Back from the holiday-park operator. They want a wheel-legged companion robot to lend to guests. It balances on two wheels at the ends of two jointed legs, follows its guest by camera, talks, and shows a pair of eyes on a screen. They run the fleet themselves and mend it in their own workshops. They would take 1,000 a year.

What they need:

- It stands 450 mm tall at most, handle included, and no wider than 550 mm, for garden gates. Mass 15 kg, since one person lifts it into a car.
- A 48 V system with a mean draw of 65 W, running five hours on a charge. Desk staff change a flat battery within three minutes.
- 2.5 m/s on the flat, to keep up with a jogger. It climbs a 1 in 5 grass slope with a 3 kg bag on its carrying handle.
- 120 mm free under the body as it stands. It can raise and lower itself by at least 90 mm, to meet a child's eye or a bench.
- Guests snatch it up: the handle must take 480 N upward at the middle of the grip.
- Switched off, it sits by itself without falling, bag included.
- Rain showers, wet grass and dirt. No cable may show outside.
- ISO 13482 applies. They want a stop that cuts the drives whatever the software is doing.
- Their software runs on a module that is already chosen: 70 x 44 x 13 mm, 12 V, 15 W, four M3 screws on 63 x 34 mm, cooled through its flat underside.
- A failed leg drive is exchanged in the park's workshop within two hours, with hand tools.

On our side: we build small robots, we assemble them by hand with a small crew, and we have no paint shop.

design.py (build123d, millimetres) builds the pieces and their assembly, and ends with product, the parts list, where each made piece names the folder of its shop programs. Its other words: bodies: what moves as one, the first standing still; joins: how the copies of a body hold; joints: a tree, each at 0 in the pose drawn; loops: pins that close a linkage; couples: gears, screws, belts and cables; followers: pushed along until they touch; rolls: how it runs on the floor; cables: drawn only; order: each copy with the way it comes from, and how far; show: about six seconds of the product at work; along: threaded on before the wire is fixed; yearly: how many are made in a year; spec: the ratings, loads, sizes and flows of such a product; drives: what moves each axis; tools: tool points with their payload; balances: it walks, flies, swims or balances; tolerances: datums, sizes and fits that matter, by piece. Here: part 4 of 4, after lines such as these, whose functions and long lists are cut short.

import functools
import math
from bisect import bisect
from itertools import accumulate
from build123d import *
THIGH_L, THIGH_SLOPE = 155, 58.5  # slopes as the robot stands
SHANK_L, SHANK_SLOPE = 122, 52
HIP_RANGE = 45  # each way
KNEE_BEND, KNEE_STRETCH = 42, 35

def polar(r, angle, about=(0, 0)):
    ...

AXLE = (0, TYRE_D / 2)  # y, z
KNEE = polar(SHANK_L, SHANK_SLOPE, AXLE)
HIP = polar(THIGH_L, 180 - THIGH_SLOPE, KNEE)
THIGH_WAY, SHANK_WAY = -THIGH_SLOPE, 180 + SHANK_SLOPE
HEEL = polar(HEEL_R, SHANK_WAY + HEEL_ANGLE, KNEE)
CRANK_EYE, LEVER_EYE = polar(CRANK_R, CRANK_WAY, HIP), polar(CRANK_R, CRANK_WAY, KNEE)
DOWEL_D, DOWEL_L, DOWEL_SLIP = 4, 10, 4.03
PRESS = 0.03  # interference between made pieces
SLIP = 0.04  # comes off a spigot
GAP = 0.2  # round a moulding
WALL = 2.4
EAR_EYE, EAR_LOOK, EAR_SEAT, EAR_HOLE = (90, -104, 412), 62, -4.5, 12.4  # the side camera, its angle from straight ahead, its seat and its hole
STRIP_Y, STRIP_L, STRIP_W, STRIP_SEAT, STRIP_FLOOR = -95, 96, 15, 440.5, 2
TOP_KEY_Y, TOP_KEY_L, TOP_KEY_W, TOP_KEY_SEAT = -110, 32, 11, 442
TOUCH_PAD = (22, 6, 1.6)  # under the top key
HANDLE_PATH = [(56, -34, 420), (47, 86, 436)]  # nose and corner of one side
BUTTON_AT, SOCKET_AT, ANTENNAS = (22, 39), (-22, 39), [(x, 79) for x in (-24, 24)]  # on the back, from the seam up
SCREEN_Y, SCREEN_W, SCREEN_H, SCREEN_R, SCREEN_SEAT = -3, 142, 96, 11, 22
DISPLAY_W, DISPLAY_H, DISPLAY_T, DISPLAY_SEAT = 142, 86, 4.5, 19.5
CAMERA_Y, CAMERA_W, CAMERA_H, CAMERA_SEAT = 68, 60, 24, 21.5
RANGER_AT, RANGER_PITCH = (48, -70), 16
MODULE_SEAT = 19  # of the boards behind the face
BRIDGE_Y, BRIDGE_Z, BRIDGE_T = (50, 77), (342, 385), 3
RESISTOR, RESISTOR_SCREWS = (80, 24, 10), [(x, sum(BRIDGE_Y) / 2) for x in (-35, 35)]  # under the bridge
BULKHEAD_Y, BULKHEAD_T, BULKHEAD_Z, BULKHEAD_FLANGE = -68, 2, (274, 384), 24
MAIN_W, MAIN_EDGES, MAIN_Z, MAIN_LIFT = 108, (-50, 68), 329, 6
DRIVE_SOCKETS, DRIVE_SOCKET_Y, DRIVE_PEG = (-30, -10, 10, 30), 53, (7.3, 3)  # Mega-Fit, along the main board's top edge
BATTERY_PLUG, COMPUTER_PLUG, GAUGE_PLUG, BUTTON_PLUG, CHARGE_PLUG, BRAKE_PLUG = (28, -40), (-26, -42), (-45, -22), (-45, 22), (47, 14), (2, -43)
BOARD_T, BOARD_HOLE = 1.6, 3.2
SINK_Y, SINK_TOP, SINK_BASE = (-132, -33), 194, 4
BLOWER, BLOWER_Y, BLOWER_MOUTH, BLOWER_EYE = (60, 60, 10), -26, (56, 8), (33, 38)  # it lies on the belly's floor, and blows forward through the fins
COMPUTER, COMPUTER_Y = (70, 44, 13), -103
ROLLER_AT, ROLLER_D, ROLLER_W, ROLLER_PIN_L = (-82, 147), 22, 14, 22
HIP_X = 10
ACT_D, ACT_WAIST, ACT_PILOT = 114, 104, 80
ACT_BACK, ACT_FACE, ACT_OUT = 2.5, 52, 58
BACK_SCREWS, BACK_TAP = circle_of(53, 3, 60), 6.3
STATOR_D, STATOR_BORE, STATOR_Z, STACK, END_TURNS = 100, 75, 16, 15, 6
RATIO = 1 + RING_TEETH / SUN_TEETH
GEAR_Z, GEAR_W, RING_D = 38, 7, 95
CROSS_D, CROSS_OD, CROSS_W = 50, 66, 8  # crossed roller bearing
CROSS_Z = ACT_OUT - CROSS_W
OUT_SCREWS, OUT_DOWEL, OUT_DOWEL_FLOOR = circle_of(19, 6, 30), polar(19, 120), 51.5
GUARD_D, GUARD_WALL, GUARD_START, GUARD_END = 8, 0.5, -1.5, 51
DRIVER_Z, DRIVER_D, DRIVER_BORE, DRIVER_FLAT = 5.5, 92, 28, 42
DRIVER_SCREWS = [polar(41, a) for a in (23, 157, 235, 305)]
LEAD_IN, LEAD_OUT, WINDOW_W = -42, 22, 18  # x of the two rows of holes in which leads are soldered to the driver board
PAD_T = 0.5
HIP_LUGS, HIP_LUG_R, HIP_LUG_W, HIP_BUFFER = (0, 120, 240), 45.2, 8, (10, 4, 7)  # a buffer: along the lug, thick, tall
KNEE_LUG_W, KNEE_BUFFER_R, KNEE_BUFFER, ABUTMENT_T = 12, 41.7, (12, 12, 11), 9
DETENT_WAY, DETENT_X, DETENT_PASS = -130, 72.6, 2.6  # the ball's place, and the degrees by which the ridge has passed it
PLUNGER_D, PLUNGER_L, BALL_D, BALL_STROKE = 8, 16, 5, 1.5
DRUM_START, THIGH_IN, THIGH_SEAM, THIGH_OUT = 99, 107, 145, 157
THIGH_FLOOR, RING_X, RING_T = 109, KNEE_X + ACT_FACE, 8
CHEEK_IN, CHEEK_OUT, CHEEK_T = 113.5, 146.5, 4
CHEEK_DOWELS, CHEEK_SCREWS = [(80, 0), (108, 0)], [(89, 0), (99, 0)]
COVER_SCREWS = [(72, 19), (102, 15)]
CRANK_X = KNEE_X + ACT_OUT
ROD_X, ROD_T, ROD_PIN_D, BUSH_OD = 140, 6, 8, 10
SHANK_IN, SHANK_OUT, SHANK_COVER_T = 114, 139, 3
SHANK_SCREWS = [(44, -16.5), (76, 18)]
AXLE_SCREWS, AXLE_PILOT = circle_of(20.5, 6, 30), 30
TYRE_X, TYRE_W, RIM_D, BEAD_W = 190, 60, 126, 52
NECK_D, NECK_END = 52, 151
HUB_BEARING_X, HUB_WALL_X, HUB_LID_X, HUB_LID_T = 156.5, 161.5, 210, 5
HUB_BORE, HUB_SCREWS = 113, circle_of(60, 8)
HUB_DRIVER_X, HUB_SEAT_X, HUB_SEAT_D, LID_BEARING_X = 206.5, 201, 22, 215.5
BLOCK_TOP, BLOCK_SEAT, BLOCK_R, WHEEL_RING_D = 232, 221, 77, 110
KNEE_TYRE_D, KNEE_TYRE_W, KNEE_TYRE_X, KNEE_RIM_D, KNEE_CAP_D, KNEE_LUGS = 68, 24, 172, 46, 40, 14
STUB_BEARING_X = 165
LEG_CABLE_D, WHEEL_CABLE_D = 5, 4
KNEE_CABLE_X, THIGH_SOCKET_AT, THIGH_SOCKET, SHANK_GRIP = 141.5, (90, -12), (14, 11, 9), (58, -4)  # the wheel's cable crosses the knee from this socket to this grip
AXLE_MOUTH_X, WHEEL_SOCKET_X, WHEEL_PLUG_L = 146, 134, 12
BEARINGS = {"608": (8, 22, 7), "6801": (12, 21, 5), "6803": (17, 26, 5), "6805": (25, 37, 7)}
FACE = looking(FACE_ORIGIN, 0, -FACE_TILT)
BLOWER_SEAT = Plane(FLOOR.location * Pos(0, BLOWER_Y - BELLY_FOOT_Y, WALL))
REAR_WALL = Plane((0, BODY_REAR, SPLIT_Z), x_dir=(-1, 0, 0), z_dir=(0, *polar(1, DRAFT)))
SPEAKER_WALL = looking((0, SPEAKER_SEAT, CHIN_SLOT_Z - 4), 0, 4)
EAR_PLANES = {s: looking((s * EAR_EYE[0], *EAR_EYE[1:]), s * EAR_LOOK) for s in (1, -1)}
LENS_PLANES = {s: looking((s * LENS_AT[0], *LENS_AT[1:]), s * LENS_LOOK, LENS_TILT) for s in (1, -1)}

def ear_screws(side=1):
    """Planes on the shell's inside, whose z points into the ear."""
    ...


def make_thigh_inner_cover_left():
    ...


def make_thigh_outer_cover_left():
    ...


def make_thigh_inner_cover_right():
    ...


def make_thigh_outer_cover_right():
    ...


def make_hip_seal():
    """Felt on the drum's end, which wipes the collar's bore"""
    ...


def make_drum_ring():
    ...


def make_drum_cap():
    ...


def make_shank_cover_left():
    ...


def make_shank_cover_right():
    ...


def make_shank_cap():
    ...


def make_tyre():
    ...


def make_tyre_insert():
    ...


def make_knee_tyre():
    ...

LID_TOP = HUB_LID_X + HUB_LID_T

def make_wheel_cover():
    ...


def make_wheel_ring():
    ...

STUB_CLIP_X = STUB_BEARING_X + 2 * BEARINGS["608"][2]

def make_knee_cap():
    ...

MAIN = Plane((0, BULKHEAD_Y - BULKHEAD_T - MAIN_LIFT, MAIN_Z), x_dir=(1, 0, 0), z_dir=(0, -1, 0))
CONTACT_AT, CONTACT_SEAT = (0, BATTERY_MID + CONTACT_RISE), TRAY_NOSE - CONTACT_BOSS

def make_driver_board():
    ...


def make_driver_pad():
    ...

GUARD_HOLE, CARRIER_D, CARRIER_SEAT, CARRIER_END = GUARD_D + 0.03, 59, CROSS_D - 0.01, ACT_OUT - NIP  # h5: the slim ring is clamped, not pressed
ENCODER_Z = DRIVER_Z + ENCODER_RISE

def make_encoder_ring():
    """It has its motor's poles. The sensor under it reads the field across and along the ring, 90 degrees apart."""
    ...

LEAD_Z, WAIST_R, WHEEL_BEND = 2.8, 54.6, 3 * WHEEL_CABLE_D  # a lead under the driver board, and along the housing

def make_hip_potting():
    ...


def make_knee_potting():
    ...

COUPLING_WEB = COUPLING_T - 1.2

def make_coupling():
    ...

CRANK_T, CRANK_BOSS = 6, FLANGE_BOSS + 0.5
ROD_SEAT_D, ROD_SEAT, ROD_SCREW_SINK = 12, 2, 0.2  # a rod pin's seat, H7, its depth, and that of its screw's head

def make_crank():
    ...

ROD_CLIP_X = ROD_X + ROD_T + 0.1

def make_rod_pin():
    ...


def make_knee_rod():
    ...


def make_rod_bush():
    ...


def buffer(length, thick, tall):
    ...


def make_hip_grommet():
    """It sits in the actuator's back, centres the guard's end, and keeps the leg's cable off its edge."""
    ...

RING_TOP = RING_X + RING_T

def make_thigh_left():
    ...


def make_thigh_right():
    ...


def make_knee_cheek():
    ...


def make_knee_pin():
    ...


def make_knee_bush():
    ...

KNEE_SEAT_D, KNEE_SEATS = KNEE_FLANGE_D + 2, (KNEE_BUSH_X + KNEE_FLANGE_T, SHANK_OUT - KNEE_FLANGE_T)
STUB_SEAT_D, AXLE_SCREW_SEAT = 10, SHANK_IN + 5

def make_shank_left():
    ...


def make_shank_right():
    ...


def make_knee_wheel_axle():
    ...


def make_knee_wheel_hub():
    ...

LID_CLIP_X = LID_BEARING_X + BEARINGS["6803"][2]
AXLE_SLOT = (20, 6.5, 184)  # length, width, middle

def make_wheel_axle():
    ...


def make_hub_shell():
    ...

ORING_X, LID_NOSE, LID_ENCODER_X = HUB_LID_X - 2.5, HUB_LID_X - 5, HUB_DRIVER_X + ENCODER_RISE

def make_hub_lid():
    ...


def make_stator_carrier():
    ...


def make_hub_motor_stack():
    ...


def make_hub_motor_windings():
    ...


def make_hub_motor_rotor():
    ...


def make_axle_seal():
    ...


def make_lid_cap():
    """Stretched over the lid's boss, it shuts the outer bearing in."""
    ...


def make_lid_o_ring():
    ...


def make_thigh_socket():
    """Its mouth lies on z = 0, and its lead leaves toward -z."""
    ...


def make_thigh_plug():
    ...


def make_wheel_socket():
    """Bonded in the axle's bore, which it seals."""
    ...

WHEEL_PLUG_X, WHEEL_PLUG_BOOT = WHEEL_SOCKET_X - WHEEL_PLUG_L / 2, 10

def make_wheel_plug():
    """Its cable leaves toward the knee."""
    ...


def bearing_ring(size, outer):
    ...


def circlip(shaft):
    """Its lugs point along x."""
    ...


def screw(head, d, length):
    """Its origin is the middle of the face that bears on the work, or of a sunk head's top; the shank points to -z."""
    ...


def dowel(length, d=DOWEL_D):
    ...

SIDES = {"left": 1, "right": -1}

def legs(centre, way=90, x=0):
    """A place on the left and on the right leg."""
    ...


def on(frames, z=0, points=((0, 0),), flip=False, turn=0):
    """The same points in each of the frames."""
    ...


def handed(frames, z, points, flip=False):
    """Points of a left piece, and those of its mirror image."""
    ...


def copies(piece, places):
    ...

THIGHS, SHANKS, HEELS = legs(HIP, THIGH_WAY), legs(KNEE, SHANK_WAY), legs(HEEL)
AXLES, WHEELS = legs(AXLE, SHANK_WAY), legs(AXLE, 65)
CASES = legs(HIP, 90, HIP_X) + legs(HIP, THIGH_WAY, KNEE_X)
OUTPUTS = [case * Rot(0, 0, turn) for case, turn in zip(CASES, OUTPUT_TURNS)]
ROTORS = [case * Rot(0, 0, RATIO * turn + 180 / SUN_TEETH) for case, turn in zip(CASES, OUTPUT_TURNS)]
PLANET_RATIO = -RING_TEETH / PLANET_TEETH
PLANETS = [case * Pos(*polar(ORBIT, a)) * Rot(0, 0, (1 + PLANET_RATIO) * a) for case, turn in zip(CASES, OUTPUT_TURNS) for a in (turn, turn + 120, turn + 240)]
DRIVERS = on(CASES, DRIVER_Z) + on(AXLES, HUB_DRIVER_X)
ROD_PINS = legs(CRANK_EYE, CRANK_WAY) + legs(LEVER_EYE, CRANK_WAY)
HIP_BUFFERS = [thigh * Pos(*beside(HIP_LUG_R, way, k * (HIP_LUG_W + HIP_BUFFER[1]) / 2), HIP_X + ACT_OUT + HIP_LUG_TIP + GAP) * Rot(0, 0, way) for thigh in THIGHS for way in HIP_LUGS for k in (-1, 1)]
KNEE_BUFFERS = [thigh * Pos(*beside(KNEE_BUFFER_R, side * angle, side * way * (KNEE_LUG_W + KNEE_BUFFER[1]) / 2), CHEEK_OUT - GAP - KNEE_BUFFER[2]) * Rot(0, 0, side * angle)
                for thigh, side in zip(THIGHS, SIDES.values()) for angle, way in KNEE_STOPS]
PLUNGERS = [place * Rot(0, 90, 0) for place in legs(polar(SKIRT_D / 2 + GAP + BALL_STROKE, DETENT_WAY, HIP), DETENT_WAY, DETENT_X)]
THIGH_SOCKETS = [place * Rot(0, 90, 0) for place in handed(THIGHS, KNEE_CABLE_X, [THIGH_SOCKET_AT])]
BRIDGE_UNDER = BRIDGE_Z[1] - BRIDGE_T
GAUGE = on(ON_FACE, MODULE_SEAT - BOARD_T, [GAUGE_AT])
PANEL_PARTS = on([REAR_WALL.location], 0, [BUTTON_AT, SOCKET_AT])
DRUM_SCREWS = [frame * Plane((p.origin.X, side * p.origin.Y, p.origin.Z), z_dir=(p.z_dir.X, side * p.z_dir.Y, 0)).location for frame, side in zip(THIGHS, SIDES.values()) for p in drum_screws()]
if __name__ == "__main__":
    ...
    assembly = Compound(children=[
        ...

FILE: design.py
        *copies(screw("sunk", 3, 8), on(CASES, 0, BACK_SCREWS, True)),  # Back screw
        *copies(make_hip_potting(), CASES[:2]),  # Hip potting
        *copies(make_knee_potting(), CASES[2:]),  # Knee potting
        *copies(make_encoder_ring(), on(ROTORS, ENCODER_Z)),  # Encoder ring
        *copies(make_encoder_ring(), on(WHEELS, LID_ENCODER_X)),  # Hub encoder ring
        *copies(make_driver_pad(), on(DRIVERS, -PAD_T)),  # Driver pad
        *copies(make_driver_board(), DRIVERS),  # Driver board
        *copies(screw("button", 3, 6), on(DRIVERS, BOARD_T, DRIVER_SCREWS)),  # Driver screw

        *copies(make_coupling(), on(OUTPUTS[:2], ACT_OUT)),  # Coupling
        *copies(make_crank(), on(OUTPUTS[2:], ACT_OUT)),  # Crank
        *copies(screw("sunk", 4, 16), on(OUTPUTS[:2], ACT_OUT + COUPLING_WEB, OUT_SCREWS) + on(OUTPUTS[2:], ACT_OUT + CRANK_T, OUT_SCREWS)),  # Output screw
        *copies(dowel(DOWEL_L), on(OUTPUTS, OUT_DOWEL_FLOOR + 0.5, [OUT_DOWEL])),  # Output dowel
        *copies(make_hip_grommet(), CASES[:2]),  # Hip grommet
        *copies(buffer(*HIP_BUFFER), HIP_BUFFERS),  # Hip buffer
        *copies(buffer(*KNEE_BUFFER), KNEE_BUFFERS),  # Stop buffer
        *copies(make_thigh_socket(), THIGH_SOCKETS),  # Thigh socket
        *copies(make_thigh_plug(), THIGH_SOCKETS),  # Thigh plug
        *copies(make_hip_seal(), THIGHS),  # Hip seal
        *copies(make_thigh_left(), THIGHS[:1]),  # Thigh left
        *copies(make_thigh_right(), THIGHS[1:]),  # Thigh right
        *copies(make_thigh_inner_cover_left(), THIGHS[:1]),  # Thigh inner cover left
        *copies(make_thigh_inner_cover_right(), THIGHS[1:]),  # Thigh inner cover right
        *copies(screw("sunk", 3, 8), handed(THIGHS, THIGH_IN, COVER_SCREWS, True)),  # Thigh cover screw
        *copies(make_thigh_outer_cover_left(), THIGHS[:1]),  # Thigh outer cover left
        *copies(make_thigh_outer_cover_right(), THIGHS[1:]),  # Thigh outer cover right
        *copies(screw("sunk", 3, 8), DRUM_SCREWS),  # Drum screw
        *copies(make_drum_ring(), legs(HIP)),  # Drum ring
        *copies(make_drum_cap(), legs(HIP)),  # Drum cap
        *copies(make_knee_rod(), legs(CRANK_EYE, THIGH_WAY)),  # Knee rod
        *copies(make_rod_bush(), ROD_PINS),  # Rod bush
        *copies(make_rod_pin(), ROD_PINS),  # Rod pin
        *copies(screw("sunk", 4, 12), on(ROD_PINS[:2], CRANK_X + ROD_SCREW_SINK, flip=True)),  # Crank screw
        *copies(screw("sunk", 4, 30), on(ROD_PINS[2:], SHANK_IN + ROD_SCREW_SINK, flip=True)),  # Lever screw
        *copies(circlip(8), on(ROD_PINS, ROD_CLIP_X)),  # Rod circlip
        *copies(make_knee_pin(), SHANKS),  # Knee pin
        *copies(make_knee_cheek(), THIGHS),  # Knee cheek
        *copies(dowel(DOWEL_L), on(THIGHS, CHEEK_OUT - 6.5, CHEEK_DOWELS)),  # Cheek dowel
        *copies(screw("sunk", 4, 12), on(THIGHS, CHEEK_OUT + CHEEK_T, CHEEK_SCREWS)),  # Cheek screw

        *copies(make_shank_left(), SHANKS[:1]),  # Shank left
        *copies(make_shank_right(), SHANKS[1:]),  # Shank right
        *copies(make_knee_bush(), [place for shank in SHANKS for place in on([shank], KNEE_SEATS[0], flip=True) + on([shank], KNEE_SEATS[1])]),  # Knee bush
        *copies(make_shank_cover_left(), SHANKS[:1]),  # Shank cover left
        *copies(make_shank_cover_right(), SHANKS[1:]),  # Shank cover right
        *copies(screw("sunk", 3, 8), handed(SHANKS, SHANK_OUT + SHANK_COVER_T, SHANK_SCREWS)),  # Shank cover screw
        *copies(make_shank_cap(), AXLES),  # Shank cap
        *copies(make_knee_wheel_axle(), HEELS),  # Knee wheel axle
        *copies(make_knee_wheel_hub(), HEELS),  # Knee wheel hub
        *copies(bearing_ring("608", True), [heel * Pos(0, 0, STUB_BEARING_X + k * BEARINGS["608"][2]) for heel in HEELS for k in (0, 1)]),  # Knee wheel bearing outer
        *copies(bearing_ring("608", False), [heel * Pos(0, 0, STUB_BEARING_X + k * BEARINGS["608"][2]) for heel in HEELS for k in (0, 1)]),  # Knee wheel bearing inner
        *copies(circlip(8), on(HEELS, STUB_CLIP_X + 0.1)),  # Knee wheel circlip
        *copies(make_knee_tyre(), [HEELS[1] * Pos(0, 0, -side * KNEE_TYRE_X) for side in SIDES.values()]),  # Knee tyre
        *copies(make_knee_cap(), HEELS),  # Knee cap

        *copies(make_wheel_axle(), AXLES),  # Wheel axle
        *copies(screw("cap", 4, 30), on(AXLES, AXLE_SCREW_SEAT, AXLE_SCREWS, True)),  # Axle screw
        *copies(make_wheel_socket(), AXLES),  # Wheel socket
        *copies(make_wheel_plug(), AXLES),  # Wheel plug
        *copies(make_stator_carrier(), AXLES),  # Stator carrier
        *copies(make_hub_motor_stack(), AXLES),  # Hub motor stator
        *copies(make_hub_motor_windings(), AXLES),  # Hub motor windings
        *copies(make_hub_motor_rotor(), WHEELS),  # Hub motor rotor
        *copies(make_hub_shell(), WHEELS),  # Hub shell
        *copies(make_axle_seal(), on(WHEELS, NECK_END + 1)),  # Axle seal
        *copies(bearing_ring("6805", True), on(WHEELS, HUB_BEARING_X)),  # Hub bearing outer
        *copies(bearing_ring("6805", False), on(WHEELS, HUB_BEARING_X)),  # Hub bearing inner
        *copies(make_hub_lid(), WHEELS),  # Hub lid
        *copies(make_lid_o_ring(), on(WHEELS, ORING_X)),  # Lid O-ring
        *copies(bearing_ring("6803", True), on(WHEELS, LID_BEARING_X)),  # Lid bearing outer
        *copies(bearing_ring("6803", False), on(WHEELS, LID_BEARING_X)),  # Lid bearing inner
        *copies(circlip(17), on(AXLES, LID_CLIP_X)),  # Axle circlip
        *copies(make_lid_cap(), WHEELS),  # Lid cap
        *copies(screw("button", 3, 10), on(WHEELS, LID_TOP, HUB_SCREWS[1::2])),  # Lid screw
        *copies(make_tyre(), [WHEELS[1] * Pos(0, 0, -side * TYRE_X) for side in SIDES.values()]),  # Tyre
        *copies(make_tyre_insert(), on(WHEELS, TYRE_X)),  # Tyre insert
        *copies(make_wheel_ring(), WHEELS),  # Wheel ring
        *copies(make_wheel_cover(), WHEELS),  # Wheel cover
        *copies(screw("cap", 3, 16), on(WHEELS, BLOCK_SEAT, HUB_SCREWS[::2])),  # Wheel cover screw
    ])


# ================================================================ the product
ALU, HARD_ALU, GEAR_STEEL, TOUGH_STEEL = "aluminium 6061-T6", "aluminium 7075-T6", "case-hardening steel 16MnCr5", "alloy steel 42CrMo4"
BLACK, GREY, PALE, ANODISED = "#232426 plastic", "#34363a plastic", "#c8c4b4 plastic", "#2a2b2e anodised"
MADE = [
    ("ASA", BLACK, "Main shell, Belly shell, Battery hatch, Ear left, Ear right, Collar, Top key, Thigh inner cover left, Thigh inner cover right, "
                   "Thigh outer cover left, Thigh outer cover right, Drum cap, Shank cover left, Shank cover right, Wheel cover"),
    ("ASA", GREY, "Face shell"),
    ("ASA", PALE, "Drum ring, Shank cap, Knee cap, Wheel ring, Corner lens"),
    ("PA6-GF30", BLACK, "Handle, Roller fork"),
    ("PC-ABS V0", "grey plastic", "Battery tray"),
    ("PA6", "grey plastic", "Hip grommet"),
    ("acrylic", "#08090b plastic", "Camera window, Brow window, Top strip"),
    ("acrylic", "clear", "Screen window, Gauge window"),
    ("acetal (POM)", "black plastic", "Belly roller"),
    ("rubber NR", "black rubber", "Tyre, Knee tyre"),
    ("rubber EPDM", "black rubber", "Side plug"),
    ("felt", "black felt", "Hip seal"),
    ("foam", "black foam", "Face gasket"),
    ("foam", "grey foam", "Tyre insert, Battery pad"),
    ("silicone", "grey rubber", "Driver pad"),
    ("FR4", "green", "Main board, Driver board, Gauge board"),
    ("aluminium 5052-H32", "aluminium", "Bulkhead, Handle bridge"),
    ("aluminium 6063-T6", ANODISED, "Heat sink"),
    (ALU, ANODISED, "Thigh left, Thigh right, Shank left, Shank right, Hub shell, Hub lid, Knee wheel hub"),
    (ALU, "aluminium", "Side plate, Plunger block, Hip spacer, Actuator housing, Actuator back, Bearing clamp, Rotor hub, Rotor spacer, Stator carrier"),
    (HARD_ALU, "aluminium", "Crank, Knee rod, Knee cheek"),
    (HARD_ALU, ANODISED, "Carrier, Planet cage, Coupling, Wheel axle, Knee wheel axle"),
    (GEAR_STEEL, "steel", "Sun shaft, Planet, Planet pin"),
    (TOUGH_STEEL, "steel", "Ring gear"),
    ("stainless steel 420", "stainless steel", "Knee pin, Rod pin"),
    ("stainless steel 304", "stainless steel", "Cable guard"),
]
# Screws that run in a metal thread get medium thread lock, or a nylon patch where they pass through a moulding, and the bearings are sealed (2RS); the catalogue names say neither
STANDARD = {
    "ISO4762 M3x65": "Case bolt", "ISO4762 M3x40": "Fork screw", "ISO4762 M3x16": "Wheel cover screw", "ISO4762 M3x8": "Collar screw, Hatch screw, Chin screw", "ISO4762 M4x30": "Axle screw",
    "ISO7380 M3x6": "Main board screw, Sink screw, Driver screw", "ISO7380 M3x8": "Bulkhead screw, Computer screw, Resistor screw", "ISO7380 M3x10": "Lid screw, Bridge screw, Block screw",
    "ISO7380 M4x10": "Cage screw", "ISO7380 M5x12": "Handle screw", "ISO7380 M5x16": "Lifting screw",
    "ISO10642 M3x8": "Back screw, Thigh cover screw, Shank cover screw", "ISO10642 M3x10": "Clamp screw", "ISO10642 M3x12": "Ring screw, Brow screw",
    "ISO10642 M4x12": "Cheek screw, Crank screw", "ISO10642 M4x16": "Output screw", "ISO10642 M4x30": "Lever screw",
    "TAPPING 2.9x13": "Tray screw, Belly screw", "TAPPING 2.9x9.5": "Socket screw, Blower screw", "TAPPING 2.2x6.5": "Gauge screw, Display screw",
    "CLINCH M3": "Clinch nut, Bridge nut", "STANDOFF M3x8": "Standoff", "INSERT M3x3": "Face insert", "INSERT M3x5": "Hatch insert", "INSERT M5x8": "Handle insert",
    "ISO2338 3x12": "Case dowel", "ISO2338 4x22": "Roller pin", "ORING 110x1.5": "Lid O-ring",
    **{f"BEARING {size}": f"{name} outer, {name} inner" for size, name in
       (("6801", "Rotor bearing"), ("608", "Knee wheel bearing"), ("6805", "Hub bearing"), ("6803", "Lid bearing"))},
}
LEG_MOTOR, HUB_MOTOR = "frameless torque motor 100 x 15, bore 62, 48 V, 2.4 N m", "frameless outer-rotor torque motor 113 x 12, bore 76, 48 V, 350 rpm, 3.6 N m"
CROSSED_ROLLER = "sealed crossed roller bearing 50 x 66 x 8, 5.1 kN"
BALL_PLUNGER, POTTING = "ball plunger M8 x 16, ball 5, stroke 1.5, 47 to 73 N", "polyurethane sealant, one cubic centimetre"


def bought(name, material, finish, grams, **more):
    return {"bought": name, "material": material, "finish": finish, "grams": grams, **more}


def thread(male, d, pitch, z0, z1):
    return [{"male": male, "d": d, "pitch": pitch, "from": [0, 0, z0], "to": [0, 0, z1]}]


def forming_screw(length):
    return bought(f"countersunk thread-forming screw for plastics 3 x {length}", "steel", "blackened steel", 0.06 * length, threads=thread(True, 3, -1.3, -1.9, -length))


def shaft_clip(name, grams):
    return bought(f"shaft circlip DIN 471 {name}", "spring steel", "blackened spring steel", grams, flexible=True)


HARD_DOWEL = bought("hardened dowel pin 4 m6 x 10, steel, ISO 8734", "hardened steel, 60 HRC", "ground steel", 0.99)
UNITS = {
    "Motor stator": bought(LEG_MOTOR, "laminated silicon steel", "steel", 254.6),
    "Motor windings": bought(LEG_MOTOR, "copper, potted", "copper", 250.5),
    "Motor rotor": bought(LEG_MOTOR, "steel ring with neodymium magnets", "nickel", 177),
    "Hub motor stator": bought(HUB_MOTOR, "laminated silicon steel", "steel", 215),
    "Hub motor windings": bought(HUB_MOTOR, "copper, potted", "copper", 155),
    "Hub motor rotor": bought(HUB_MOTOR, "steel ring with neodymium magnets", "nickel", 135),
    "Output bearing outer": bought(CROSSED_ROLLER, "bearing steel", "ground steel", 37),
    "Output bearing inner": bought(CROSSED_ROLLER, "bearing steel", "ground steel", 43),
    "Needle bearing": bought("drawn cup needle bearing HK0608, 6 x 10 x 8", "case-hardened sheet steel", "bright steel", 2.1),
    "Rod bush": bought("wrapped composite bush 8 x 10 x 6", "mild steel strip with sintered bronze and PTFE lining", "tin-plated steel", 1.3),
    "Knee bush": bought("flanged composite bush 12 x 14 x 9, flange 20", "mild steel strip with sintered bronze and PTFE lining", "tin-plated steel", 3.96),
    "Output dowel": HARD_DOWEL,
    "Cheek dowel": HARD_DOWEL,
    "Lid cap": bought("push-on end cap 34 x 9, EPDM", "rubber EPDM", "black rubber", 3.5),
    "Encoder ring": bought("encoder magnet ring 52 x 60 x 2, 28 poles on its face, 0.6 T", "bonded neodymium", "dark grey plastic", 8),
    "Hub encoder ring": bought("encoder magnet ring 52 x 60 x 2, 42 poles on its face, 0.6 T", "bonded neodymium", "dark grey plastic", 8),
    "Stop buffer": bought("buffer pad 12 x 12 x 11, polyurethane 95 Shore A", "polyurethane rubber", "#b5651d rubber", 1.9),
    "Hip buffer": bought("buffer pad 10 x 4 x 7, polyurethane 95 Shore A", "polyurethane rubber", "#b5651d rubber", 0.34),
    "Hip potting": bought(POTTING, "polyurethane rubber", "black rubber", 0.45),
    "Knee potting": bought(POTTING, "polyurethane rubber", "black rubber", 0.45),
    "Park plunger": bought(BALL_PLUNGER, "steel", "blackened steel", 4, threads=thread(True, PLUNGER_D, 1.25, 0.5, PLUNGER_L)),
    "Park ball": bought(BALL_PLUNGER, "hardened steel", "ground steel", 0.5),
    "Thigh socket": bought("sealed in-line socket, two power and two signal contacts, 60 V 15 A, IP67", "PA6-GF30", "black plastic", 2.5),
    "Thigh plug": bought("sealed in-line plug, two power and two signal contacts, 60 V 15 A, IP67", "PA6-GF30", "black plastic", 2.5),
    "Wheel socket": bought("sealed round socket 16, two power and two signal contacts, 60 V 15 A, IP67", "PA6-GF30", "black plastic", 4),
    "Wheel plug": bought("sealed angled plug 14, two power and two signal contacts, 60 V 15 A, IP67", "PA6-GF30", "black plastic", 4),
    "Braking resistor": bought("braking resistor 5.6 ohm 100 W in a flat aluminium case, with thermal switch", "aluminium", "aluminium", 45),
    "Blower": bought("radial blower fan 60 x 60 x 10, 5 V 1 W, 9 m3/h, IP55", "PBT-GF30", "black plastic", 20),
    "Touch sensor": bought("capacitive touch key module, 5 V 0.01 W", "FR4", "black plastic", 0.5),
    "Axle seal": bought("rotary shaft seal 28 x 37 x 4, nbr", "rubber", "black rubber", 2),
    "Rotor circlip": shaft_clip("12 x 1, groove 11.5 x 1.1", 0.5),
    "Rod circlip": shaft_clip("8 x 0.8, groove 7.6 x 0.9", 0.24),
    "Knee wheel circlip": shaft_clip("8 x 0.8, groove 7.6 x 0.9", 0.24),
    "Axle circlip": shaft_clip("17 x 1, groove 16.2 x 1.1", 0.83),
    "Ear screw": forming_screw(8),
    "Drum screw": forming_screw(8),
    "Battery": bought("lithium-ion battery pack 13S2P 18650, 46.8 V 7 Ah 328 Wh, with protection board, 40 A fuse and thermistor", "cells in a PC V0 case", "black plastic", 1420),
    "Battery socket": bought("two-pole blade socket for a battery pack, 60 V 40 A", "PA6-GF30", "black plastic", 9),
    "Computer": bought("vision computer module 12 V 15 W, with heat spreader and radio", "aluminium and FR4", "aluminium", 85),
    "Display": bought("6 inch LCD panel with driver and four lugs, 5 V 2 W", "glass", "black plastic", 95),
    "Front camera": bought("USB camera module 46 x 22 with M12 lens, light sensor and infrared lamp, 5 V 1 W", "FR4 and glass", "black plastic", 11),
    "Side camera": bought("USB fisheye camera module, round, 16 across, 5 V 0.6 W", "FR4 and glass", "black plastic", 4),
    "Range sensor": bought("time-of-flight range sensor module, 5 V 0.3 W", "FR4", "black plastic", 4),
    "Microphone bar": bought("USB microphone array, three capsules behind waterproof membranes, 5 V 0.2 W", "FR4", "black plastic", 4),
    "Loudspeaker": bought("loudspeaker 40 x 14, 8 ohm 2 W", "steel and plastic", "black plastic", 6),
    "Antenna": bought("adhesive antenna 2.4 and 5 GHz", "polyimide", "black plastic", 1),
    "Power button": bought("latching push button M16, IP67, 24 V 2 A", "aluminium", "black plastic", 9, threads=thread(True, 16, 1, 0, -16)),
    "Button nut": bought("panel nut M16 x 1", "brass", "nickel", 3, threads=thread(False, 16, 1, -WALL, -WALL - 3)),
    "Charge socket": bought("sealed DC panel socket M12, 60 V 5 A", "brass", "black plastic", 9, threads=thread(True, 12, 1, 0, -16)),
    "Socket nut": bought("panel nut M12 x 1", "brass", "nickel", 2, threads=thread(False, 12, 1, -WALL, -WALL - 3)),
}


def of(unit, *names):
    """The copies that belong to one leg, actuator or planet; "Name*6" if each has six. "Name side" stands for the left or the right piece."""
    found = []
    for name in names:
        name, _, each = name.partition("*")
        each = int(each or 1)
        found += [f"{name[:-4]}{list(SIDES)[unit]}-1"] if name.endswith(" side") else [f"{name}-{unit * each + k + 1}" for k in range(each)]
    return found


def joined(how, unit, base, *names):
    return [[copy, *of(unit, base), how] for copy in of(unit, *names)]


def put(names, way=None, travel=None):
    return {"put": names, **({"from": [round(v, 4) for v in way], "travel": travel} if way is not None else {})}


def group(name, *steps):
    return {"group": name, "steps": list(steps)}


def hinge(name, parent, child, centre, x, limits=None):
    return {"name": name, "type": "hinge", "on": parent, "moves": child, "at": [x, *centre], "axis": [1, 0, 0], **({"range": limits} if limits else {})}


UP, DOWN, AHEAD, BEHIND = Vector(0, 0, 1), Vector(0, 0, -1), Vector(0, -1, 0), Vector(0, 1, 0)
OUTWARD = [Vector(side, 0, 0) for side in SIDES.values()]
JOINT_NAMES = [f"{side} {joint}" for joint in ("hip", "knee") for side in SIDES]
CASE_BODIES = ["body", "body", "left thigh", "right thigh"]
OUTPUT_BODIES = ["left thigh", "right thigh", "left crank", "right crank"]
bodies, joins, joints, loops, couples, followers, drives, order = {"body": []}, [], [], [], [], [], [], []

# ---------------------------------------------------------------- legs
for n, (side, sign) in enumerate(SIDES.items()):
    bodies |= {
        f"{side} thigh": of(n, "Coupling", "Hip buffer*6", "Stop buffer*2", "Knee potting", "Thigh socket", "Thigh plug", "Hip seal", "Thigh side", "Thigh inner cover side", "Thigh cover screw*2",
                            "Thigh outer cover side", "Drum screw*3", "Drum ring", "Drum cap", "Knee pin", "Knee cheek", "Cheek dowel*2", "Cheek screw*2") + of(n + 2, "Case bolt*6"),
        f"{side} crank": of(n, "Crank", "Rod pin", "Crank screw", "Rod circlip"),
        f"{side} rod": of(n, "Knee rod", "Rod bush") + of(n + 2, "Rod bush"),
        f"{side} shank": of(n, "Shank side", "Knee bush*2", "Lever screw", "Shank cover side", "Shank cover screw*2", "Shank cap", "Knee wheel axle", "Knee wheel bearing inner*2", "Knee wheel circlip",
                            "Wheel axle", "Wheel socket", "Wheel plug", "Axle screw*6", "Stator carrier", "Hub motor stator", "Hub motor windings", "Hub bearing inner", "Lid bearing inner", "Axle circlip")
                         + of(n + 2, "Rod pin", "Rod circlip") + of(n + 4, "Driver pad", "Driver board", "Driver screw*4"),
        f"{side} wheel": of(n, "Hub shell", "Hub motor rotor", "Axle seal", "Hub bearing outer", "Hub lid", "Lid O-ring", "Lid cap", "Lid bearing outer", "Lid screw*4", "Tyre", "Tyre insert", "Wheel ring", "Wheel cover",
                            "Wheel cover screw*4", "Hub encoder ring"),
        f"{side} knee wheel": of(n, "Knee wheel hub", "Knee wheel bearing outer*2", "Knee tyre", "Knee cap"),
        f"{side} park ball": of(n, "Park ball"),
    }
    joints += [hinge(f"{side} hip", "body", f"{side} thigh", HIP, sign * (HIP_X + ACT_OUT - CROSS_W / 2), [-HIP_RANGE, HIP_RANGE]),
               hinge(f"{side} knee", f"{side} thigh", f"{side} crank", HIP, sign * (CRANK_X - CROSS_W / 2), [-KNEE_BEND, KNEE_STRETCH]),
               hinge(f"{side} rod", f"{side} crank", f"{side} rod", CRANK_EYE, sign * (ROD_X + ROD_T / 2)),
               hinge(f"{side} shank", f"{side} thigh", f"{side} shank", KNEE, sign * (SHANK_IN + SHANK_OUT) / 2),
               hinge(f"{side} wheel", f"{side} shank", f"{side} wheel", AXLE, sign * TYRE_X),
               hinge(f"{side} knee wheel", f"{side} shank", f"{side} knee wheel", HEEL, sign * KNEE_TYRE_X),
               {"name": f"{side} park ball", "type": "slide", "on": "body", "moves": f"{side} park ball", "at": list(PLUNGERS[n].position), "axis": [0, *polar(1, DETENT_WAY)], "range": [0, BALL_STROKE]}]
    followers += [{"joint": f"{side} park ball", "between": of(n, "Park ball", "Coupling"), "toward": -1}]
    loops += [{"between": [f"{side} rod", f"{side} shank"], "at": [sign * (ROD_X + ROD_T / 2), *LEVER_EYE], "axis": [1, 0, 0]}]
    drives += [{"joint": f"{side} wheel", "by": of(n, "Hub motor stator", "Hub motor rotor"), "rated": 3.6, "peak": 10, "speed": 2100}]
    joins += joined("glue", n, "Coupling", "Hip buffer*6") + joined("press", n, "Thigh side", "Cheek dowel*2", "Knee pin") + joined("glue", n, "Thigh side", "Stop buffer*2", "Thigh socket")
    joins += joined("glue", n, "Actuator back", "Hip grommet") + joined("glue", n, "Carrier", "Cable guard") + joined("glue", n, "Thigh inner cover side", "Hip seal")
    joins += joined("glue", n, "Actuator housing", "Hip potting") + [[*of(n, "Knee potting"), *of(n + 2, "Actuator housing"), "glue"]]
    joins += joined("press", n, "Thigh socket", "Thigh plug") + joined("glue", n, "Wheel axle", "Wheel socket") + joined("press", n, "Wheel socket", "Wheel plug")  # the plugs grip by their seals
    joins += joined("glue", n, "Thigh outer cover side", "Drum ring", "Drum cap") + joined("press", n, "Knee rod", "Rod bush")
    joins += [[*of(n + 2, "Rod bush"), *of(n, "Knee rod"), "press"]]
    joins += joined("press", n, "Shank side", "Knee bush*2", "Knee wheel axle") + joined("snap", n, "Shank side", "Shank cap")
    joins += joined("press", n, "Knee wheel hub", "Knee wheel bearing outer*2") + joined("glue", n, "Knee wheel hub", "Knee tyre", "Knee cap")
    joins += joined("press", n, "Wheel axle", "Stator carrier") + joined("glue", n, "Stator carrier", "Hub motor stator") + [[*of(n, "Hub motor windings"), *of(n + 4, "Driver board"), "solder"]]
    joins += joined("press", n, "Hub shell", "Hub bearing outer", "Axle seal") + joined("glue", n, "Hub shell", "Hub motor rotor", "Tyre") + joined("press", n, "Hub lid", "Lid bearing outer", "Lid cap") + joined("glue", n, "Hub lid", "Wheel ring", "Hub encoder ring")

# ---------------------------------------------------------------- actuators
for n, name in enumerate(JOINT_NAMES):
    out, x, hip = OUTWARD[n % 2], ROTORS[n].position.X, "hip" in name
    bodies[CASE_BODIES[n]] += of(n, "Actuator housing", "Output bearing outer", "Bearing clamp", "Clamp screw*6", "Ring gear", "Ring screw*6", "Motor stator", "Motor windings", "Actuator back", "Case dowel", "Back screw*3",
                                 "Rotor bearing outer*2", "Rotor spacer", "Driver pad", "Driver board", "Driver screw*4")
    bodies[OUTPUT_BODIES[n]] += of(n, "Carrier", "Output bearing inner", "Planet pin*3", "Planet cage", "Cage screw*3", "Output screw*6", "Output dowel", *["Cable guard"] * hip)
    bodies[f"{name} rotor"] = of(n, "Sun shaft", "Rotor hub", "Motor rotor", "Encoder ring", "Rotor bearing inner*2", "Rotor circlip")
    joints += [hinge(f"{name} rotor", CASE_BODIES[n], f"{name} rotor", HIP, x + out.X * STATOR_Z)]
    couples += [{"follows": f"{name} rotor", "drive": name, "ratio": RATIO, "between": of(n, "Sun shaft") + of(3 * n, "Planet"), "planet": True}]
    # The motor's 2.4 and 6.7 N m through 6:1, less 3%. The encoder reads the rotor, so each joint finds its zero at a stop when the robot wakes.
    drives += [{"joint": name, "by": of(n, "Motor stator", "Motor rotor"), "rated": 14, "peak": 39, "speed": 1700}]
    for k in range(3 * n, 3 * n + 3):
        planet, spot = f"{name} planet {k % 3 + 1}", PLANETS[k].position
        bodies[planet] = of(k, "Planet", "Needle bearing")
        joints += [hinge(planet, OUTPUT_BODIES[n], planet, (spot.Y, spot.Z), x + out.X * (GEAR_Z + GEAR_W / 2))]
        couples += [{"follows": planet, "drive": name, "ratio": PLANET_RATIO, "between": of(k, "Planet") + of(n, "Ring gear"), "planet": True}]
        joins += joined("press", k, "Planet", "Needle bearing")
    joins += joined("press", n, "Carrier", "Planet pin*3", "Output dowel") + joined("press", n, "Actuator housing", "Case dowel") + joined("glue", n, "Actuator housing", "Motor stator")
    joins += joined("press", n, "Actuator back", "Rotor bearing outer*2") + joined("press", n, "Sun shaft", "Rotor hub") + joined("glue", n, "Rotor hub", "Motor rotor", "Encoder ring")
    joins += joined("solder", n, "Driver board", "Motor windings")
    order += [
        # Teeth, needle bearings and the planets' thrust faces get 3 g of lithium EP grease, NLGI 2, as they go in.
        *[group(f"{name} planet {k % 3 + 1}", put(of(k, "Planet")), put(of(k, "Needle bearing"), out, 12)) for k in range(3 * n, 3 * n + 3)],
        group(f"{name} carrier", put(of(n, "Carrier")), put(of(n, "Output dowel"), out, 15), put(of(n, "Planet pin*3"), -out, 15), *[put([f"@{name} planet {k}"], -out, 15) for k in (1, 2, 3)],
              put(of(n, "Planet cage"), -out, 8), put(of(n, "Cage screw*3"), -out, 15), *[put(of(n, "Cable guard"), -out, 25)] * hip),
        group(f"{name} rotor", put(of(n, "Sun shaft")), put(of(n, "Rotor hub"), -out, 45), put(of(n, "Motor rotor"), out, 40), put(of(n, "Encoder ring"), -out, 15)),
        group(f"{name} back", put(of(n, "Actuator back")), put(of(2 * n, "Rotor bearing outer", "Rotor bearing inner"), out, 30), put(of(n, "Rotor spacer"), out, 25),
              put(of(2 * n + 1, "Rotor bearing outer", "Rotor bearing inner"), out, 10), put(of(n, "Driver pad"), out, 25), put(of(n, "Driver board"), out, 25), put(of(n, "Driver screw*4"), out, 25),
              put([f"@{name} rotor"], out, 30), put(of(n, "Rotor circlip"), -out, 8)),
        # The back slides home on two guide rods in the bolt holes, so that the rotor can't strike the stator; the phase pins are then soldered through its holes.
        group(f"{name} actuator", put(of(n, "Actuator housing")), put(of(n, "Case dowel"), -out, 10), put(of(n, "Output bearing outer", "Output bearing inner"), -out, 60), put(of(n, "Bearing clamp"), -out, 55), put(of(n, "Clamp screw*6"), -out, 60),
              put([f"@{name} carrier"], -out, 70), put(of(n, "Ring gear"), -out, 50), put(of(n, "Ring screw*6"), out, 22), put(of(n, "Motor stator", "Motor windings"), -out, 40), put([f"@{name} back"], -out, 50),
              put(of(n, "Back screw*3"), -out, 15), {"put": of(n % 2, "Hip potting" if hip else "Knee potting"), "in_place": "poured"}, *[put(of(n, "Hip grommet"), -out, 8)] * hip),
    ]

# ---------------------------------------------------------------- body
bodies["belly roller"] = of(0, "Belly roller")
joints += [hinge("belly roller", "body", "belly roller", ROLLER_AT, 0)]
joins += joined("press", 0, "Bulkhead", "Clinch nut*4", "Standoff*4") + joined("press", 0, "Battery tray", "Hatch insert*2") + joined("press", 0, "Handle bridge", "Bridge nut*6")
joins += joined("glue", 0, "Battery hatch", "Battery pad") + joined("press", 0, "Face shell", "Face insert*4")
joins += joined("press", 0, "Handle", "Handle insert*4") + joined("glue", 0, "Roller fork", "Roller pin") + joined("glue", 0, "Belly shell", "Corner lens*2", "Loudspeaker")
joins += joined("glue", 0, "Main shell", "Top strip", "Top key", "Microphone bar", "Antenna*2") + joined("press", 0, "Main shell", "Side plug*2") + joined("glue", 0, "Top key", "Touch sensor")
joins += joined("glue", 0, "Face shell", "Screen window", "Camera window", "Brow window", "Front camera", "Range sensor", "Gauge window", "Face gasket")
joins += joined("glue", 0, "Ear side", "Side camera") + joined("glue", 1, "Ear side", "Side camera")
order += [
    put(of(0, "Hip spacer")),
    *[group(f"{side} plate", put(of(n, "Side plate")), put(of(n, "Plunger block"), OUTWARD[n], 10), put(of(n, "Block screw*2"), -OUTWARD[n], 15),
            put(of(n, "Park plunger", "Park ball"), Plane(PLUNGERS[n]).z_dir, 20)) for n, side in enumerate(SIDES)],
    *[step for n, (side, out) in enumerate(zip(SIDES, OUTWARD)) for step in (put([f"@{side} hip actuator"], out, 10), put([f"@{side} plate"], out, 20), put(of(n, "Case bolt*6"), out, 80))],
    group("bridge", put(of(0, "Handle bridge")), *[put(of(n, "Bridge nut*2"), way, 8) for n, way in enumerate([-out for out in OUTWARD] + [UP])], put(of(0, "Braking resistor"), DOWN, 50),
          put(of(0, "Resistor screw*2"), DOWN, 50)),
    put(["@bridge"], BEHIND, 40), *[put(of(n, "Bridge screw*2"), out, 20) for n, out in enumerate(OUTWARD)],
    group("bulkhead", put(of(0, "Bulkhead")), *[put(of(n, "Clinch nut*2"), -out, 8) for n, out in enumerate(OUTWARD)], put(of(0, "Standoff*4"), BEHIND, 12), put(of(0, "Main board"), AHEAD, 25),
          put(of(0, "Main board screw*4"), AHEAD, 25)),
    put(["@bulkhead"], AHEAD, 40), *[put(of(n, "Bulkhead screw*2"), out, 20) for n, out in enumerate(OUTWARD)],
    group("tray", put(of(0, "Battery tray")), put(of(0, "Hatch insert*2"), BEHIND, 10), put(of(0, "Battery socket"), AHEAD, 20), put(of(0, "Socket screw*2"), AHEAD, 20)),
    group("face", put(of(0, "Face shell")), *[put(of(n, "Face insert"), out, 20) for n, out in enumerate(OUTWARD)], put(of(1, "Face insert*2"), DOWN, 30),
          put(of(0, "Screen window", "Camera window", "Brow window", "Gauge window"), FACE.z_dir, 10), put(of(0, "Display", "Front camera", "Range sensor", "Gauge board"), -FACE.z_dir, 70),
          put(of(0, "Gauge screw*2", "Display screw*4"), -FACE.z_dir, 70), put(of(0, "Face gasket"), -FACE.z_dir, 40)),
    group("top key", put(of(0, "Top key")), put(of(0, "Touch sensor"), DOWN, 8)),
    group("handle", put(of(0, "Handle")), put(of(0, "Handle insert*4"), DOWN, 45)),
    *[group(f"{side} ear", put(of(n, "Ear side")), put(of(n, "Side camera"), -EAR_PLANES[sign].z_dir, 60)) for n, (side, sign) in enumerate(SIDES.items())],
    group("upper shell", put(of(0, "Main shell")), put(of(0, "Antenna*2"), -REAR_WALL.z_dir, 230), put(of(0, "Power button", "Charge socket"), REAR_WALL.z_dir, 25), put(of(0, "Button nut", "Socket nut"), -REAR_WALL.z_dir, 230),
          *[step for n, (side, sign) in enumerate(SIDES.items()) for step in (put([f"@{side} ear"], ear_screws(sign)[0].z_dir, 45), {**put(of(n, "Ear screw*2")), "path": [list(ear_screws(sign)[0].z_dir * -60), [0, 0, -150]]})],
          put(["@handle"], UP, 60), put(of(0, "Handle screw*2"), DOWN, 200), put(of(0, "Microphone bar"), DOWN, 210), put(of(0, "Top strip"), UP, 15), put(["@top key"], UP, 15)),
    put(["@upper shell"], UP, 160), put(of(0, "Lifting screw*2"), DOWN, 210),
    put(["@tray"], DOWN, 60), *[put(of(n, "Tray screw*2"), out, 25) for n, out in enumerate(OUTWARD)],
    *[step for n, out in enumerate(OUTWARD) for step in (put(of(n, "Collar"), out, 40), put(of(n, "Collar screw*4"), out, 45))],
    group("roller", put(of(0, "Roller fork")), put(of(0, "Belly roller"), DOWN, 30), put(of(0, "Roller pin"), OUTWARD[0], 30)),
    group("belly", put(of(0, "Belly shell")), put(of(0, "Blower"), UP, 100), put(of(0, "Blower screw*2"), -BLOWER_SEAT.z_dir, 30), put(of(0, "Heat sink"), DOWN, 40), put(of(0, "Sink screw*4"), UP, 80), put(["@roller"], DOWN, 20), put(of(0, "Fork screw*2"), DOWN, 60),
          put(of(0, "Computer"), UP, 80), put(of(0, "Computer screw*4"), UP, 80), {**put(of(0, "Loudspeaker")), "path": [[0, 12, 0], [0, 0, 60]]},
          *[put(of(n, "Corner lens"), plane.z_dir, 25) for n, plane in enumerate(LENS_PLANES.values())]),
    put(["@belly"], DOWN, 90), put(of(0, "Belly screw*4"), DOWN, 80),
]

# ---------------------------------------------------------------- putting the legs on
for n, side in enumerate(SIDES):
    out = OUTWARD[n]
    order += [
        group(f"{side} coupling", put(of(n, "Coupling")), put(of(n, "Hip buffer*6"), -out, 10)),
        put([f"@{side} coupling"], out, 45), put(of(n, "Output screw*6"), out, 50), put([f"@{side} knee actuator"], out, 35),
        group(f"{side} thigh", put(of(n, "Thigh side")), put(of(n, "Cheek dowel*2", "Stop buffer*2"), out, 25), put(of(n, "Thigh inner cover side"), -out, 45),
              put(of(n, "Thigh cover screw*2"), -out, 20), put(of(n, "Hip seal"), -out, 5)),
        put([f"@{side} thigh"], out, 45), put(of(n + 2, "Case bolt*6"), out, 85), put(of(n, "Thigh socket"), out, 20),
        group(f"{side} crank", put(of(n, "Crank")), put(of(n, "Rod pin"), out, 12), put(of(n, "Crank screw"), -out, 15)),
        put([f"@{side} crank"], out, 25), put(of(n + 2, "Output screw*6"), out, 30),
        group(f"{side} tyre", put(of(n, "Tyre")), put(of(n, "Tyre insert"), out, 60)),
        group(f"{side} hub", put(of(n, "Hub shell")), put(of(n, "Hub bearing outer", "Hub bearing inner"), -out, 15), put(of(n, "Axle seal"), -out, 8), put(of(n, "Hub motor rotor"), out, 35), put([f"@{side} tyre"], out, 55)),
        group(f"{side} stator", put(of(n, "Stator carrier")), put(of(n, "Hub motor stator", "Hub motor windings"), -out, 35), put(of(n + 4, "Driver pad"), out, 10), put(of(n + 4, "Driver board"), out, 10),
              put(of(n + 4, "Driver screw*4"), out, 12)),
        group(f"{side} lid", put(of(n, "Hub lid")), put(of(n, "Lid bearing outer", "Lid bearing inner"), out, 10), put(of(n, "Hub encoder ring"), -out, 12), put(of(n, "Lid O-ring"), -out, 8)),
        group(f"{side} wheel", put(of(n, "Wheel axle")), put(of(n, "Wheel socket"), -out, 20), put([f"@{side} hub"], out, 75), put([f"@{side} stator"], out, 55), put([f"@{side} lid"], out, 25), put(of(n, "Lid screw*4"), out, 22),
              put(of(n, "Axle circlip"), out, 8), put(of(n, "Lid cap"), out, 12), put(of(n, "Wheel ring"), out, 12), put(of(n, "Wheel cover"), out, 15), put(of(n, "Wheel cover screw*4"), out, 40)),
        group(f"{side} shank", put(of(n, "Shank side")), put(of(2 * n, "Knee bush"), -out, 15), put(of(2 * n + 1, "Knee bush"), out, 15),
              put(of(n + 2, "Rod pin") + of(n, "Knee wheel axle"), out, 20), put(of(n, "Lever screw"), -out, 35), put(of(n, "Shank cover side"), out, 50),
              put(of(n, "Shank cover screw*2"), out, 55), put([f"@{side} wheel"], out, 50), put(of(n, "Axle screw*6"), -out, 40), put(of(n, "Wheel plug"), -out, 30), put(of(n, "Shank cap"), -out, 10)),
        put([f"@{side} shank"], out, 50), put(of(n, "Knee pin"), out, 120), {**put(of(n, "Thigh plug")), "path": [[0, *polar(9, THIGH_WAY)], list(out * 100)]},
        group(f"{side} rod", put(of(n, "Knee rod")), put(of(n, "Rod bush") + of(n + 2, "Rod bush"), out, 10)),
        put([f"@{side} rod"], out, 100), put(of(n, "Rod circlip") + of(n + 2, "Rod circlip"), out, 100), put(of(n, "Knee cheek"), out, 100), put(of(n, "Cheek screw*2"), out, 100),
        group(f"{side} drum", put(of(n, "Thigh outer cover side")), put(of(n, "Drum ring"), out, 10), put(of(n, "Drum cap"), out, 10)),
        put([f"@{side} drum"], out, 105), *[put(of(k, "Drum screw"), Plane(DRUM_SCREWS[k]).z_dir, 12) for k in range(3 * n, 3 * n + 3)],
        group(f"{side} knee wheel", put(of(n, "Knee wheel hub")), *[put(of(k, "Knee wheel bearing outer", "Knee wheel bearing inner"), out, 25) for k in (2 * n, 2 * n + 1)], put(of(n, "Knee tyre"), -out, 30)),
        put([f"@{side} knee wheel"], out, 85), put(of(n, "Knee wheel circlip"), out, 65), put(of(n, "Knee cap"), out, 65),
    ]

# ---------------------------------------------------------------- closing the body
order += [
    # The face is the service door: all leads are plugged into main board and computer through its opening. It goes on after the legs, whose leads a cord draws through the hips.
    put(["@face"], FACE.z_dir, 60), put(of(0, "Chin screw*2"), DOWN, 100), *[step for n, out in enumerate(OUTWARD) for step in (put(of(n, "Brow screw"), out, 20), put(of(n, "Side plug"), out, 10))],
]
order += [put(of(0, "Battery"), BEHIND, 240), group("hatch", put(of(0, "Battery hatch")), put(of(0, "Battery pad"), AHEAD, 20)), put(["@hatch"], BEHIND, 100), put(of(0, "Hatch screw*2"), BEHIND, 100)]

# ---------------------------------------------------------------- cables
WORLD = Location()


def run(body, frame, *points, side=1):
    """Points (x, y, z) of a cable on one body, given in a frame; three more numbers fix the cable's direction there."""
    plane = Plane(frame)
    place = lambda x, y, z: plane.x_dir * x + plane.y_dir * (side * y) + plane.z_dir * z
    return [(body, plane.origin + place(*p[:3]), place(*p[3:]) if p[3:] else None) for p in points]


def cable(d, *runs, finish="black rubber"):
    points, through = [point for stretch in runs for point in stretch], []
    for k, (body, at, way) in enumerate(points):
        before, after = points[max(k - 1, 0)][1], points[min(k + 1, len(points) - 1)][1]
        way = way or sum((step.normalized() for step in (at - before, after - at) if step.length), Vector())
        through += [[body, [round(v, 2) for v in at], [round(v, 3) for v in way.normalized()]]]
    return {"d": d, "finish": finish, "through": through}


def from_main(plug, height, dx=0):
    return run("body", MAIN.location, (plug[0] + dx, plug[1], BOARD_T + height, 0, 0, 1))


def from_computer(x, y):
    return run("body", WORLD, (x, COMPUTER_Y + y, SINK_TOP + COMPUTER[2], 0, 0, 1))


def inside(*points):
    return run("body", WORLD, *points)


def into(frame, x, y, z):
    return run("body", frame, (x, y, z, 0, 0, 1))


SOCKET_Y, SOCKET_TOP = BULKHEAD_Y - BULKHEAD_T - MAIN_LIFT - BOARD_T - 7, MAIN_Z + MAIN_EDGES[1]
LEG_BEND, LEG_FALL_Z = 3 * LEG_CABLE_D, -13.8  # the leg's lead falls between the two hips, and turns into the guard
cables = []
for n, (side, sign) in enumerate(SIDES.items()):
    thigh, shank = f"{side} thigh", f"{side} shank"
    hip_x, leg_x = DRIVE_SOCKETS[3 * (1 - n)], DRIVE_SOCKETS[1 + n]
    (socket_x, socket_y), (grip_x, grip_y) = THIGH_SOCKET_AT, SHANK_GRIP
    cables += [
        cable(LEG_CABLE_D, inside((hip_x, SOCKET_Y, SOCKET_TOP, 0, 0, 1), (hip_x, SOCKET_Y, SOCKET_TOP + 7, 0, 0, 1), (0.9 * hip_x, -62, SOCKET_TOP + 29, -0.2 * sign, 1, 0), (0.55 * hip_x, -29, SOCKET_TOP + 25)),
              run("body", CASES[n], (74, 0, LEAD_Z, -1, 0, 0), (LEAD_OUT + 10, 0, LEAD_Z, -1, 0, 0), (LEAD_OUT, 0, LEAD_Z + GAP, -1, 0, 0))),
        cable(LEG_CABLE_D, inside((leg_x, SOCKET_Y, SOCKET_TOP, 0, 0, 1), (leg_x, SOCKET_Y, SOCKET_TOP + 7, 0, 0, 1), (0.8 * leg_x, -62, SOCKET_TOP + 29, 0, 1, 0), (0.5 * leg_x, HIP[0] - 22 - 8 * sign, SOCKET_TOP + 25)),
              run("body", CASES[n], (72, 8, LEG_FALL_Z, -1, 0, 0), (34, 13, LEG_FALL_Z, -1, 0.05, 0), (*polar(LEG_BEND, 35), LEG_FALL_Z, *polar(-1, 35), 0), (0, 0, LEG_FALL_Z + LEG_BEND, 0, 0, 1)),
              run(thigh, OUTPUTS[n], (0.5, 0, 30, 0, 0, 1), (1, 0, GUARD_END - 4.8, 0, 0, 1), (1 - LEG_BEND, 0, GUARD_END - 4.8 + LEG_BEND, -1, 0, 0)),
              run(thigh, CASES[n + 2], (-27, 0, 0, -1, 0, 0.45), (LEAD_IN + 1, 0, LEAD_Z + GAP, -1, 0, 0))),
        cable(WHEEL_CABLE_D, run(thigh, CASES[n + 2], (LEAD_OUT, 0, DRIVER_Z - WHEEL_CABLE_D / 2, 1, 0, 0), (WAIST_R - WHEEL_BEND, 0, LEAD_Z, 1, 0, 0), (WAIST_R, 0, LEAD_Z + WHEEL_BEND, 0, 0, 1)),
              run(thigh, THIGHS[n], (WAIST_R, 0, RING_X - 2, 0, 0, 1), (59, -5, RING_TOP + 3), (socket_x - THIGH_SOCKET[0], socket_y, KNEE_CABLE_X, 1, 0, 0), side=sign)),
        # Across the knee it swings in one plane, close round the pin's collar, on radii of 15 and more.
        cable(WHEEL_CABLE_D, run(thigh, THIGHS[n], (socket_x + THIGH_SOCKET[0], socket_y, KNEE_CABLE_X, 1, 0, 0), (THIGH_L - 15, -9.3, KNEE_CABLE_X, 1, 0, 0), side=sign),
              run(shank, SHANKS[n], (32, 7.8, KNEE_CABLE_X, 1, 0, 0), (grip_x, grip_y, KNEE_CABLE_X, 1, 0, 0), (grip_x + 10, grip_y, KNEE_CABLE_X, 1, 0, 0), (grip_x + 34, grip_y, WHEEL_PLUG_X + 3),
                  (SHANK_L - WHEEL_PLUG_BOOT, 0, WHEEL_PLUG_X, 1, 0, 0), side=sign)),
        cable(WHEEL_CABLE_D, run(shank, AXLES[n], (0, 0, AXLE_MOUTH_X + 6, 0, 0, 1), (0, 0, AXLE_SLOT[2] - 14.5, 0, 0, 1), (-12, 0, AXLE_SLOT[2] + 3, -1, 0, 0.8), (-30, 0, HUB_SEAT_X + 0.5, -1, 0, 0.6),
                                 (LEAD_IN + 1, 0, HUB_DRIVER_X - WHEEL_CABLE_D / 2, -1, 0, 0))),
        cable(2.5, from_computer(sign * 24, -14), inside((sign * 30, -118, 262), (sign * 56, -114, 300), (sign * 66, -108, 350), (sign * 58, -98, 394)), into(EAR_PLANES[sign].location, 0, 0, EAR_SEAT - 1.6)),
        cable(1.1, from_computer(sign * 24, 12), inside((sign * 36, -112, 262), (sign * 58, -104, 340), (sign * 50, -92, 398), (sign * 44, -20, 402), (sign * 27, 56, 393), (sign * 27, 81, 384), (sign * 29, 83, 358)),
              into(REAR_WALL.location, -sign * 30, ANTENNAS[0][1], -WALL - 0.6)),
        cable(3.2, inside((sign * 4, CONTACT_SEAT - 9, CONTACT_AT[1], 0, -1, 0), (BATTERY_PLUG[0] / 2 + sign * 4, -116, 266, 0.5, 0, 1)),
              run("body", MAIN.location, (BATTERY_PLUG[0] + sign * 3.6, BATTERY_PLUG[1], BOARD_T + 16, 0, 0, -1)), finish="red rubber" if sign > 0 else "black rubber"),
    ]
cables += [
    cable(4, from_main(COMPUTER_PLUG, 10), inside((-23, -110, 262, 0, 0, -1), (-18, COMPUTER_Y + 12, SINK_TOP + COMPUTER[2], 0, 0, -1))),
    cable(2.5, from_main(GAUGE_PLUG, 6), inside((-54, -112, 292)), into(GAUGE[0], 0, 0, -5)),
    cable(2, from_main(BUTTON_PLUG, 6), inside((-45, -99, 372, 0, 0, 1), (-42, -76, 407, 0, 1, 0), (-36, 12, 393), (-32, 43, 364), (BUTTON_AT[0], 60, 320)), into(PANEL_PARTS[0], 0, 0, -16)),
    cable(3, from_main(CHARGE_PLUG, 11), inside((45, -106, 372, 0, 0, 1), (43, -76, 407, 0, 1, 0), (38, 12, 393), (34, 43, 364), (SOCKET_AT[0], 60, 320)), into(PANEL_PARTS[1], 0, 0, -16)),
    cable(3, from_computer(-8, -14), inside((-8, -114, 280, 0, 0, 1)), into(FACE.location, -8, SCREEN_Y - 16, DISPLAY_SEAT - 9)),
    cable(2.5, from_computer(-15, -14), inside((-14, -118, 300), (-10, -112, 380)), into(FACE.location, -6, CAMERA_Y, MODULE_SEAT - 1.6)),
    cable(2, from_computer(20, -14), inside((30, -122, 250)), into(FACE.location, *RANGER_AT, MODULE_SEAT - 1.6)),
    cable(2, from_computer(-2, -14), inside((-2, -122, 300), (4, -108, 390), (4, STRIP_Y, STRIP_SEAT - 6.5, 0, 0, 1))),
    cable(4, from_main(BRAKE_PLUG, 11), inside((8, -106, 306, 0.2, 0, 1), (20, -103, 390, 0, 0, 1), (20, -78, 412, 0, 1, 0), (24, 16, 394), (24, sum(BRIDGE_Y) / 2 - RESISTOR[1] / 2, BRIDGE_UNDER - 6, 0, 1, -0.3))),
    cable(1.5, from_computer(12, -14), inside((11, -122, 300), (10, -113, 390), (6, TOP_KEY_Y, STRIP_SEAT - TOUCH_PAD[2], 0, 0, 1))),
    cable(1.5, from_computer(14, 12), inside((14, -87.5, 211.5, 0, 1, 0), (14, -83, 207, 0, 0, -1), (14, -78.5, 202.5, 0, 1, 0), (22, -30, 200, 0, 1, 0)), run("body", BLOWER_SEAT.location, (25, 10, BLOWER[2], 0, 0.5, -1))),
    cable(1.5, from_computer(6, -14), into(SPEAKER_WALL.location, 6, 0, -5)),
]


def fits(*seats, pins=()):
    """ISO 286 bands of round seats (diameter, z, band) about a piece's axis, and pin holes that keep their places closely."""
    return {"features": [{"at": [0, d / 2, z], "size": band} for d, z, band in seats] + [{"at": list(at), "position": 0.04} for at in pins]}


def fork_pins(dowel_z, pin_z):
    return [(*spot, dowel_z) for spot in CHEEK_DOWELS] + [(THIGH_L, 0, pin_z)]


def stance(hip, knee):
    return {f"{side} {joint}": angle for side in SIDES for joint, angle in (("hip", hip), ("knee", knee))}


product = {
    "name": "Wheel-legged companion robot",
    "yearly": 1000,
    "pieces": {**{name: {"folder": name.lower().replace(" ", "_"), "material": material, "finish": finish} for material, finish, names in MADE for name in names.split(", ")},
               **{name: {"bought": size} for size, names in STANDARD.items() for name in names.split(", ")}, **UNITS},
    "bodies": bodies,
    "joins": joins,
    "joints": joints,
    "loops": loops,
    "couples": couples,
    "followers": followers,
    "drives": drives,
    "balances": True,  # to park, it folds its legs, sits back on wheels and knee wheels, and clicks its hips into their detents
    "rolls": {"along": [0, -1, 0], "wheels": [[f"{side} wheel", *of(n, "Tyre")] for n, side in enumerate(SIDES)]},
    "tools": [{"on": "Handle-1", "at": [0, *HANDLE_PATH[1][1:]], "payload_kg": 3}],
    # Battery rail, 39 to 54.6 V: pack, blade socket, two 3.2 mm leads, main board's 30 A fuse. The charge socket (54.6 V, 3 A) feeds it through a fuse and a diode. The controller measures both.
    # Drive rail, 48 V, 30 A: the main board's switch. The latching power button lies in its gate's circuit, so it is the stop button too: released, it cuts the drives in under 1 ms, whatever the controller does.
    #   Four branches, each with a 15 A fuse, a Mega-Fit socket (23 A) and a 5 mm lead with two cores of 2 mm2 and CAN: one to each hip driver, one through each hollow hip to the knee driver.
    #   From there a 4 mm lead (1 mm2, 10 A) runs through the thigh socket and the wheel socket to the wheel driver.
    #   At rated torque and speed a hip takes 9 A, knee and wheel 11 A, for one stroke of 0.05 s; peak torque comes at low speed. The drivers hold each branch to 20 A and all together to 30 A.
    #   Each driver board takes its motor's three phase pins (11 A, 31 A briefly) and reads its encoder ring. There are no brakes.
    #   Above 56.8 V a comparator on the main board switches the braking resistor (10 A, 580 W briefly) across the rail, so a full pack doesn't stop the robot from braking.
    # 12 V rail, 3 A: main board's converter, to the computer, whose 5 V (1.5 A) feeds display, cameras, range sensor, microphones, touch key and blower, and which drives loudspeaker and antennas.
    # 3.3 V rail, 0.2 A: main board's standby converter, for balance controller, inertial unit and gauge board.
    # The leads are soldered to the driver boards before these go in, and their crimped contacts are pushed into the plug's housing after threading. The plugs at the boards aren't drawn
    "cables": cables,
    "tolerances": {
        "Actuator housing": fits((ACT_PILOT - SLIP, ACT_FACE + 3, "h7"), (RING_D, GEAR_Z + 3, "H7"), (CROSS_OD, CROSS_Z + 4, "H6")),
        "Carrier": fits((CARRIER_SEAT, CROSS_Z + 4, "js6")),
        "Ring gear": fits((RING_D - SLIP, GEAR_Z + 3, "h7")),
        "Wheel axle": fits((HUB_SEAT_D + PRESS, HUB_SEAT_X + 5, "js6")),
        "Stator carrier": fits((HUB_SEAT_D, HUB_SEAT_X + 5, "JS6")),
        **{f"Thigh {side}": fits((ACT_PILOT, RING_X + 3, "H7"), pins=fork_pins(CHEEK_OUT - 2, THIGH_FLOOR + 2)) for side in SIDES},
        "Knee cheek": fits(pins=fork_pins(CHEEK_OUT + 2, CHEEK_OUT + 2)),
    },
    "order": order,
    "show": [{"move": {"roll": 300}, "seconds": 1.5}, {"move": stance(14, -35), "seconds": 1.2}, {"move": stance(-13, 30), "seconds": 1.5}, {"move": {**stance(0, 0), "roll": 0}, "seconds": 1.8}],
    "spec": {"grams": 15000, "size": [None, None, 450], "volts": 48, "watts": 65, "run_hours": 5,
             "loads": [{"on": "Handle-1", "newtons": 480, "way": [0, 0, 1], "at": [0, *HANDLE_PATH[1][1:]]}]},  # snatched up: three times its weight
}
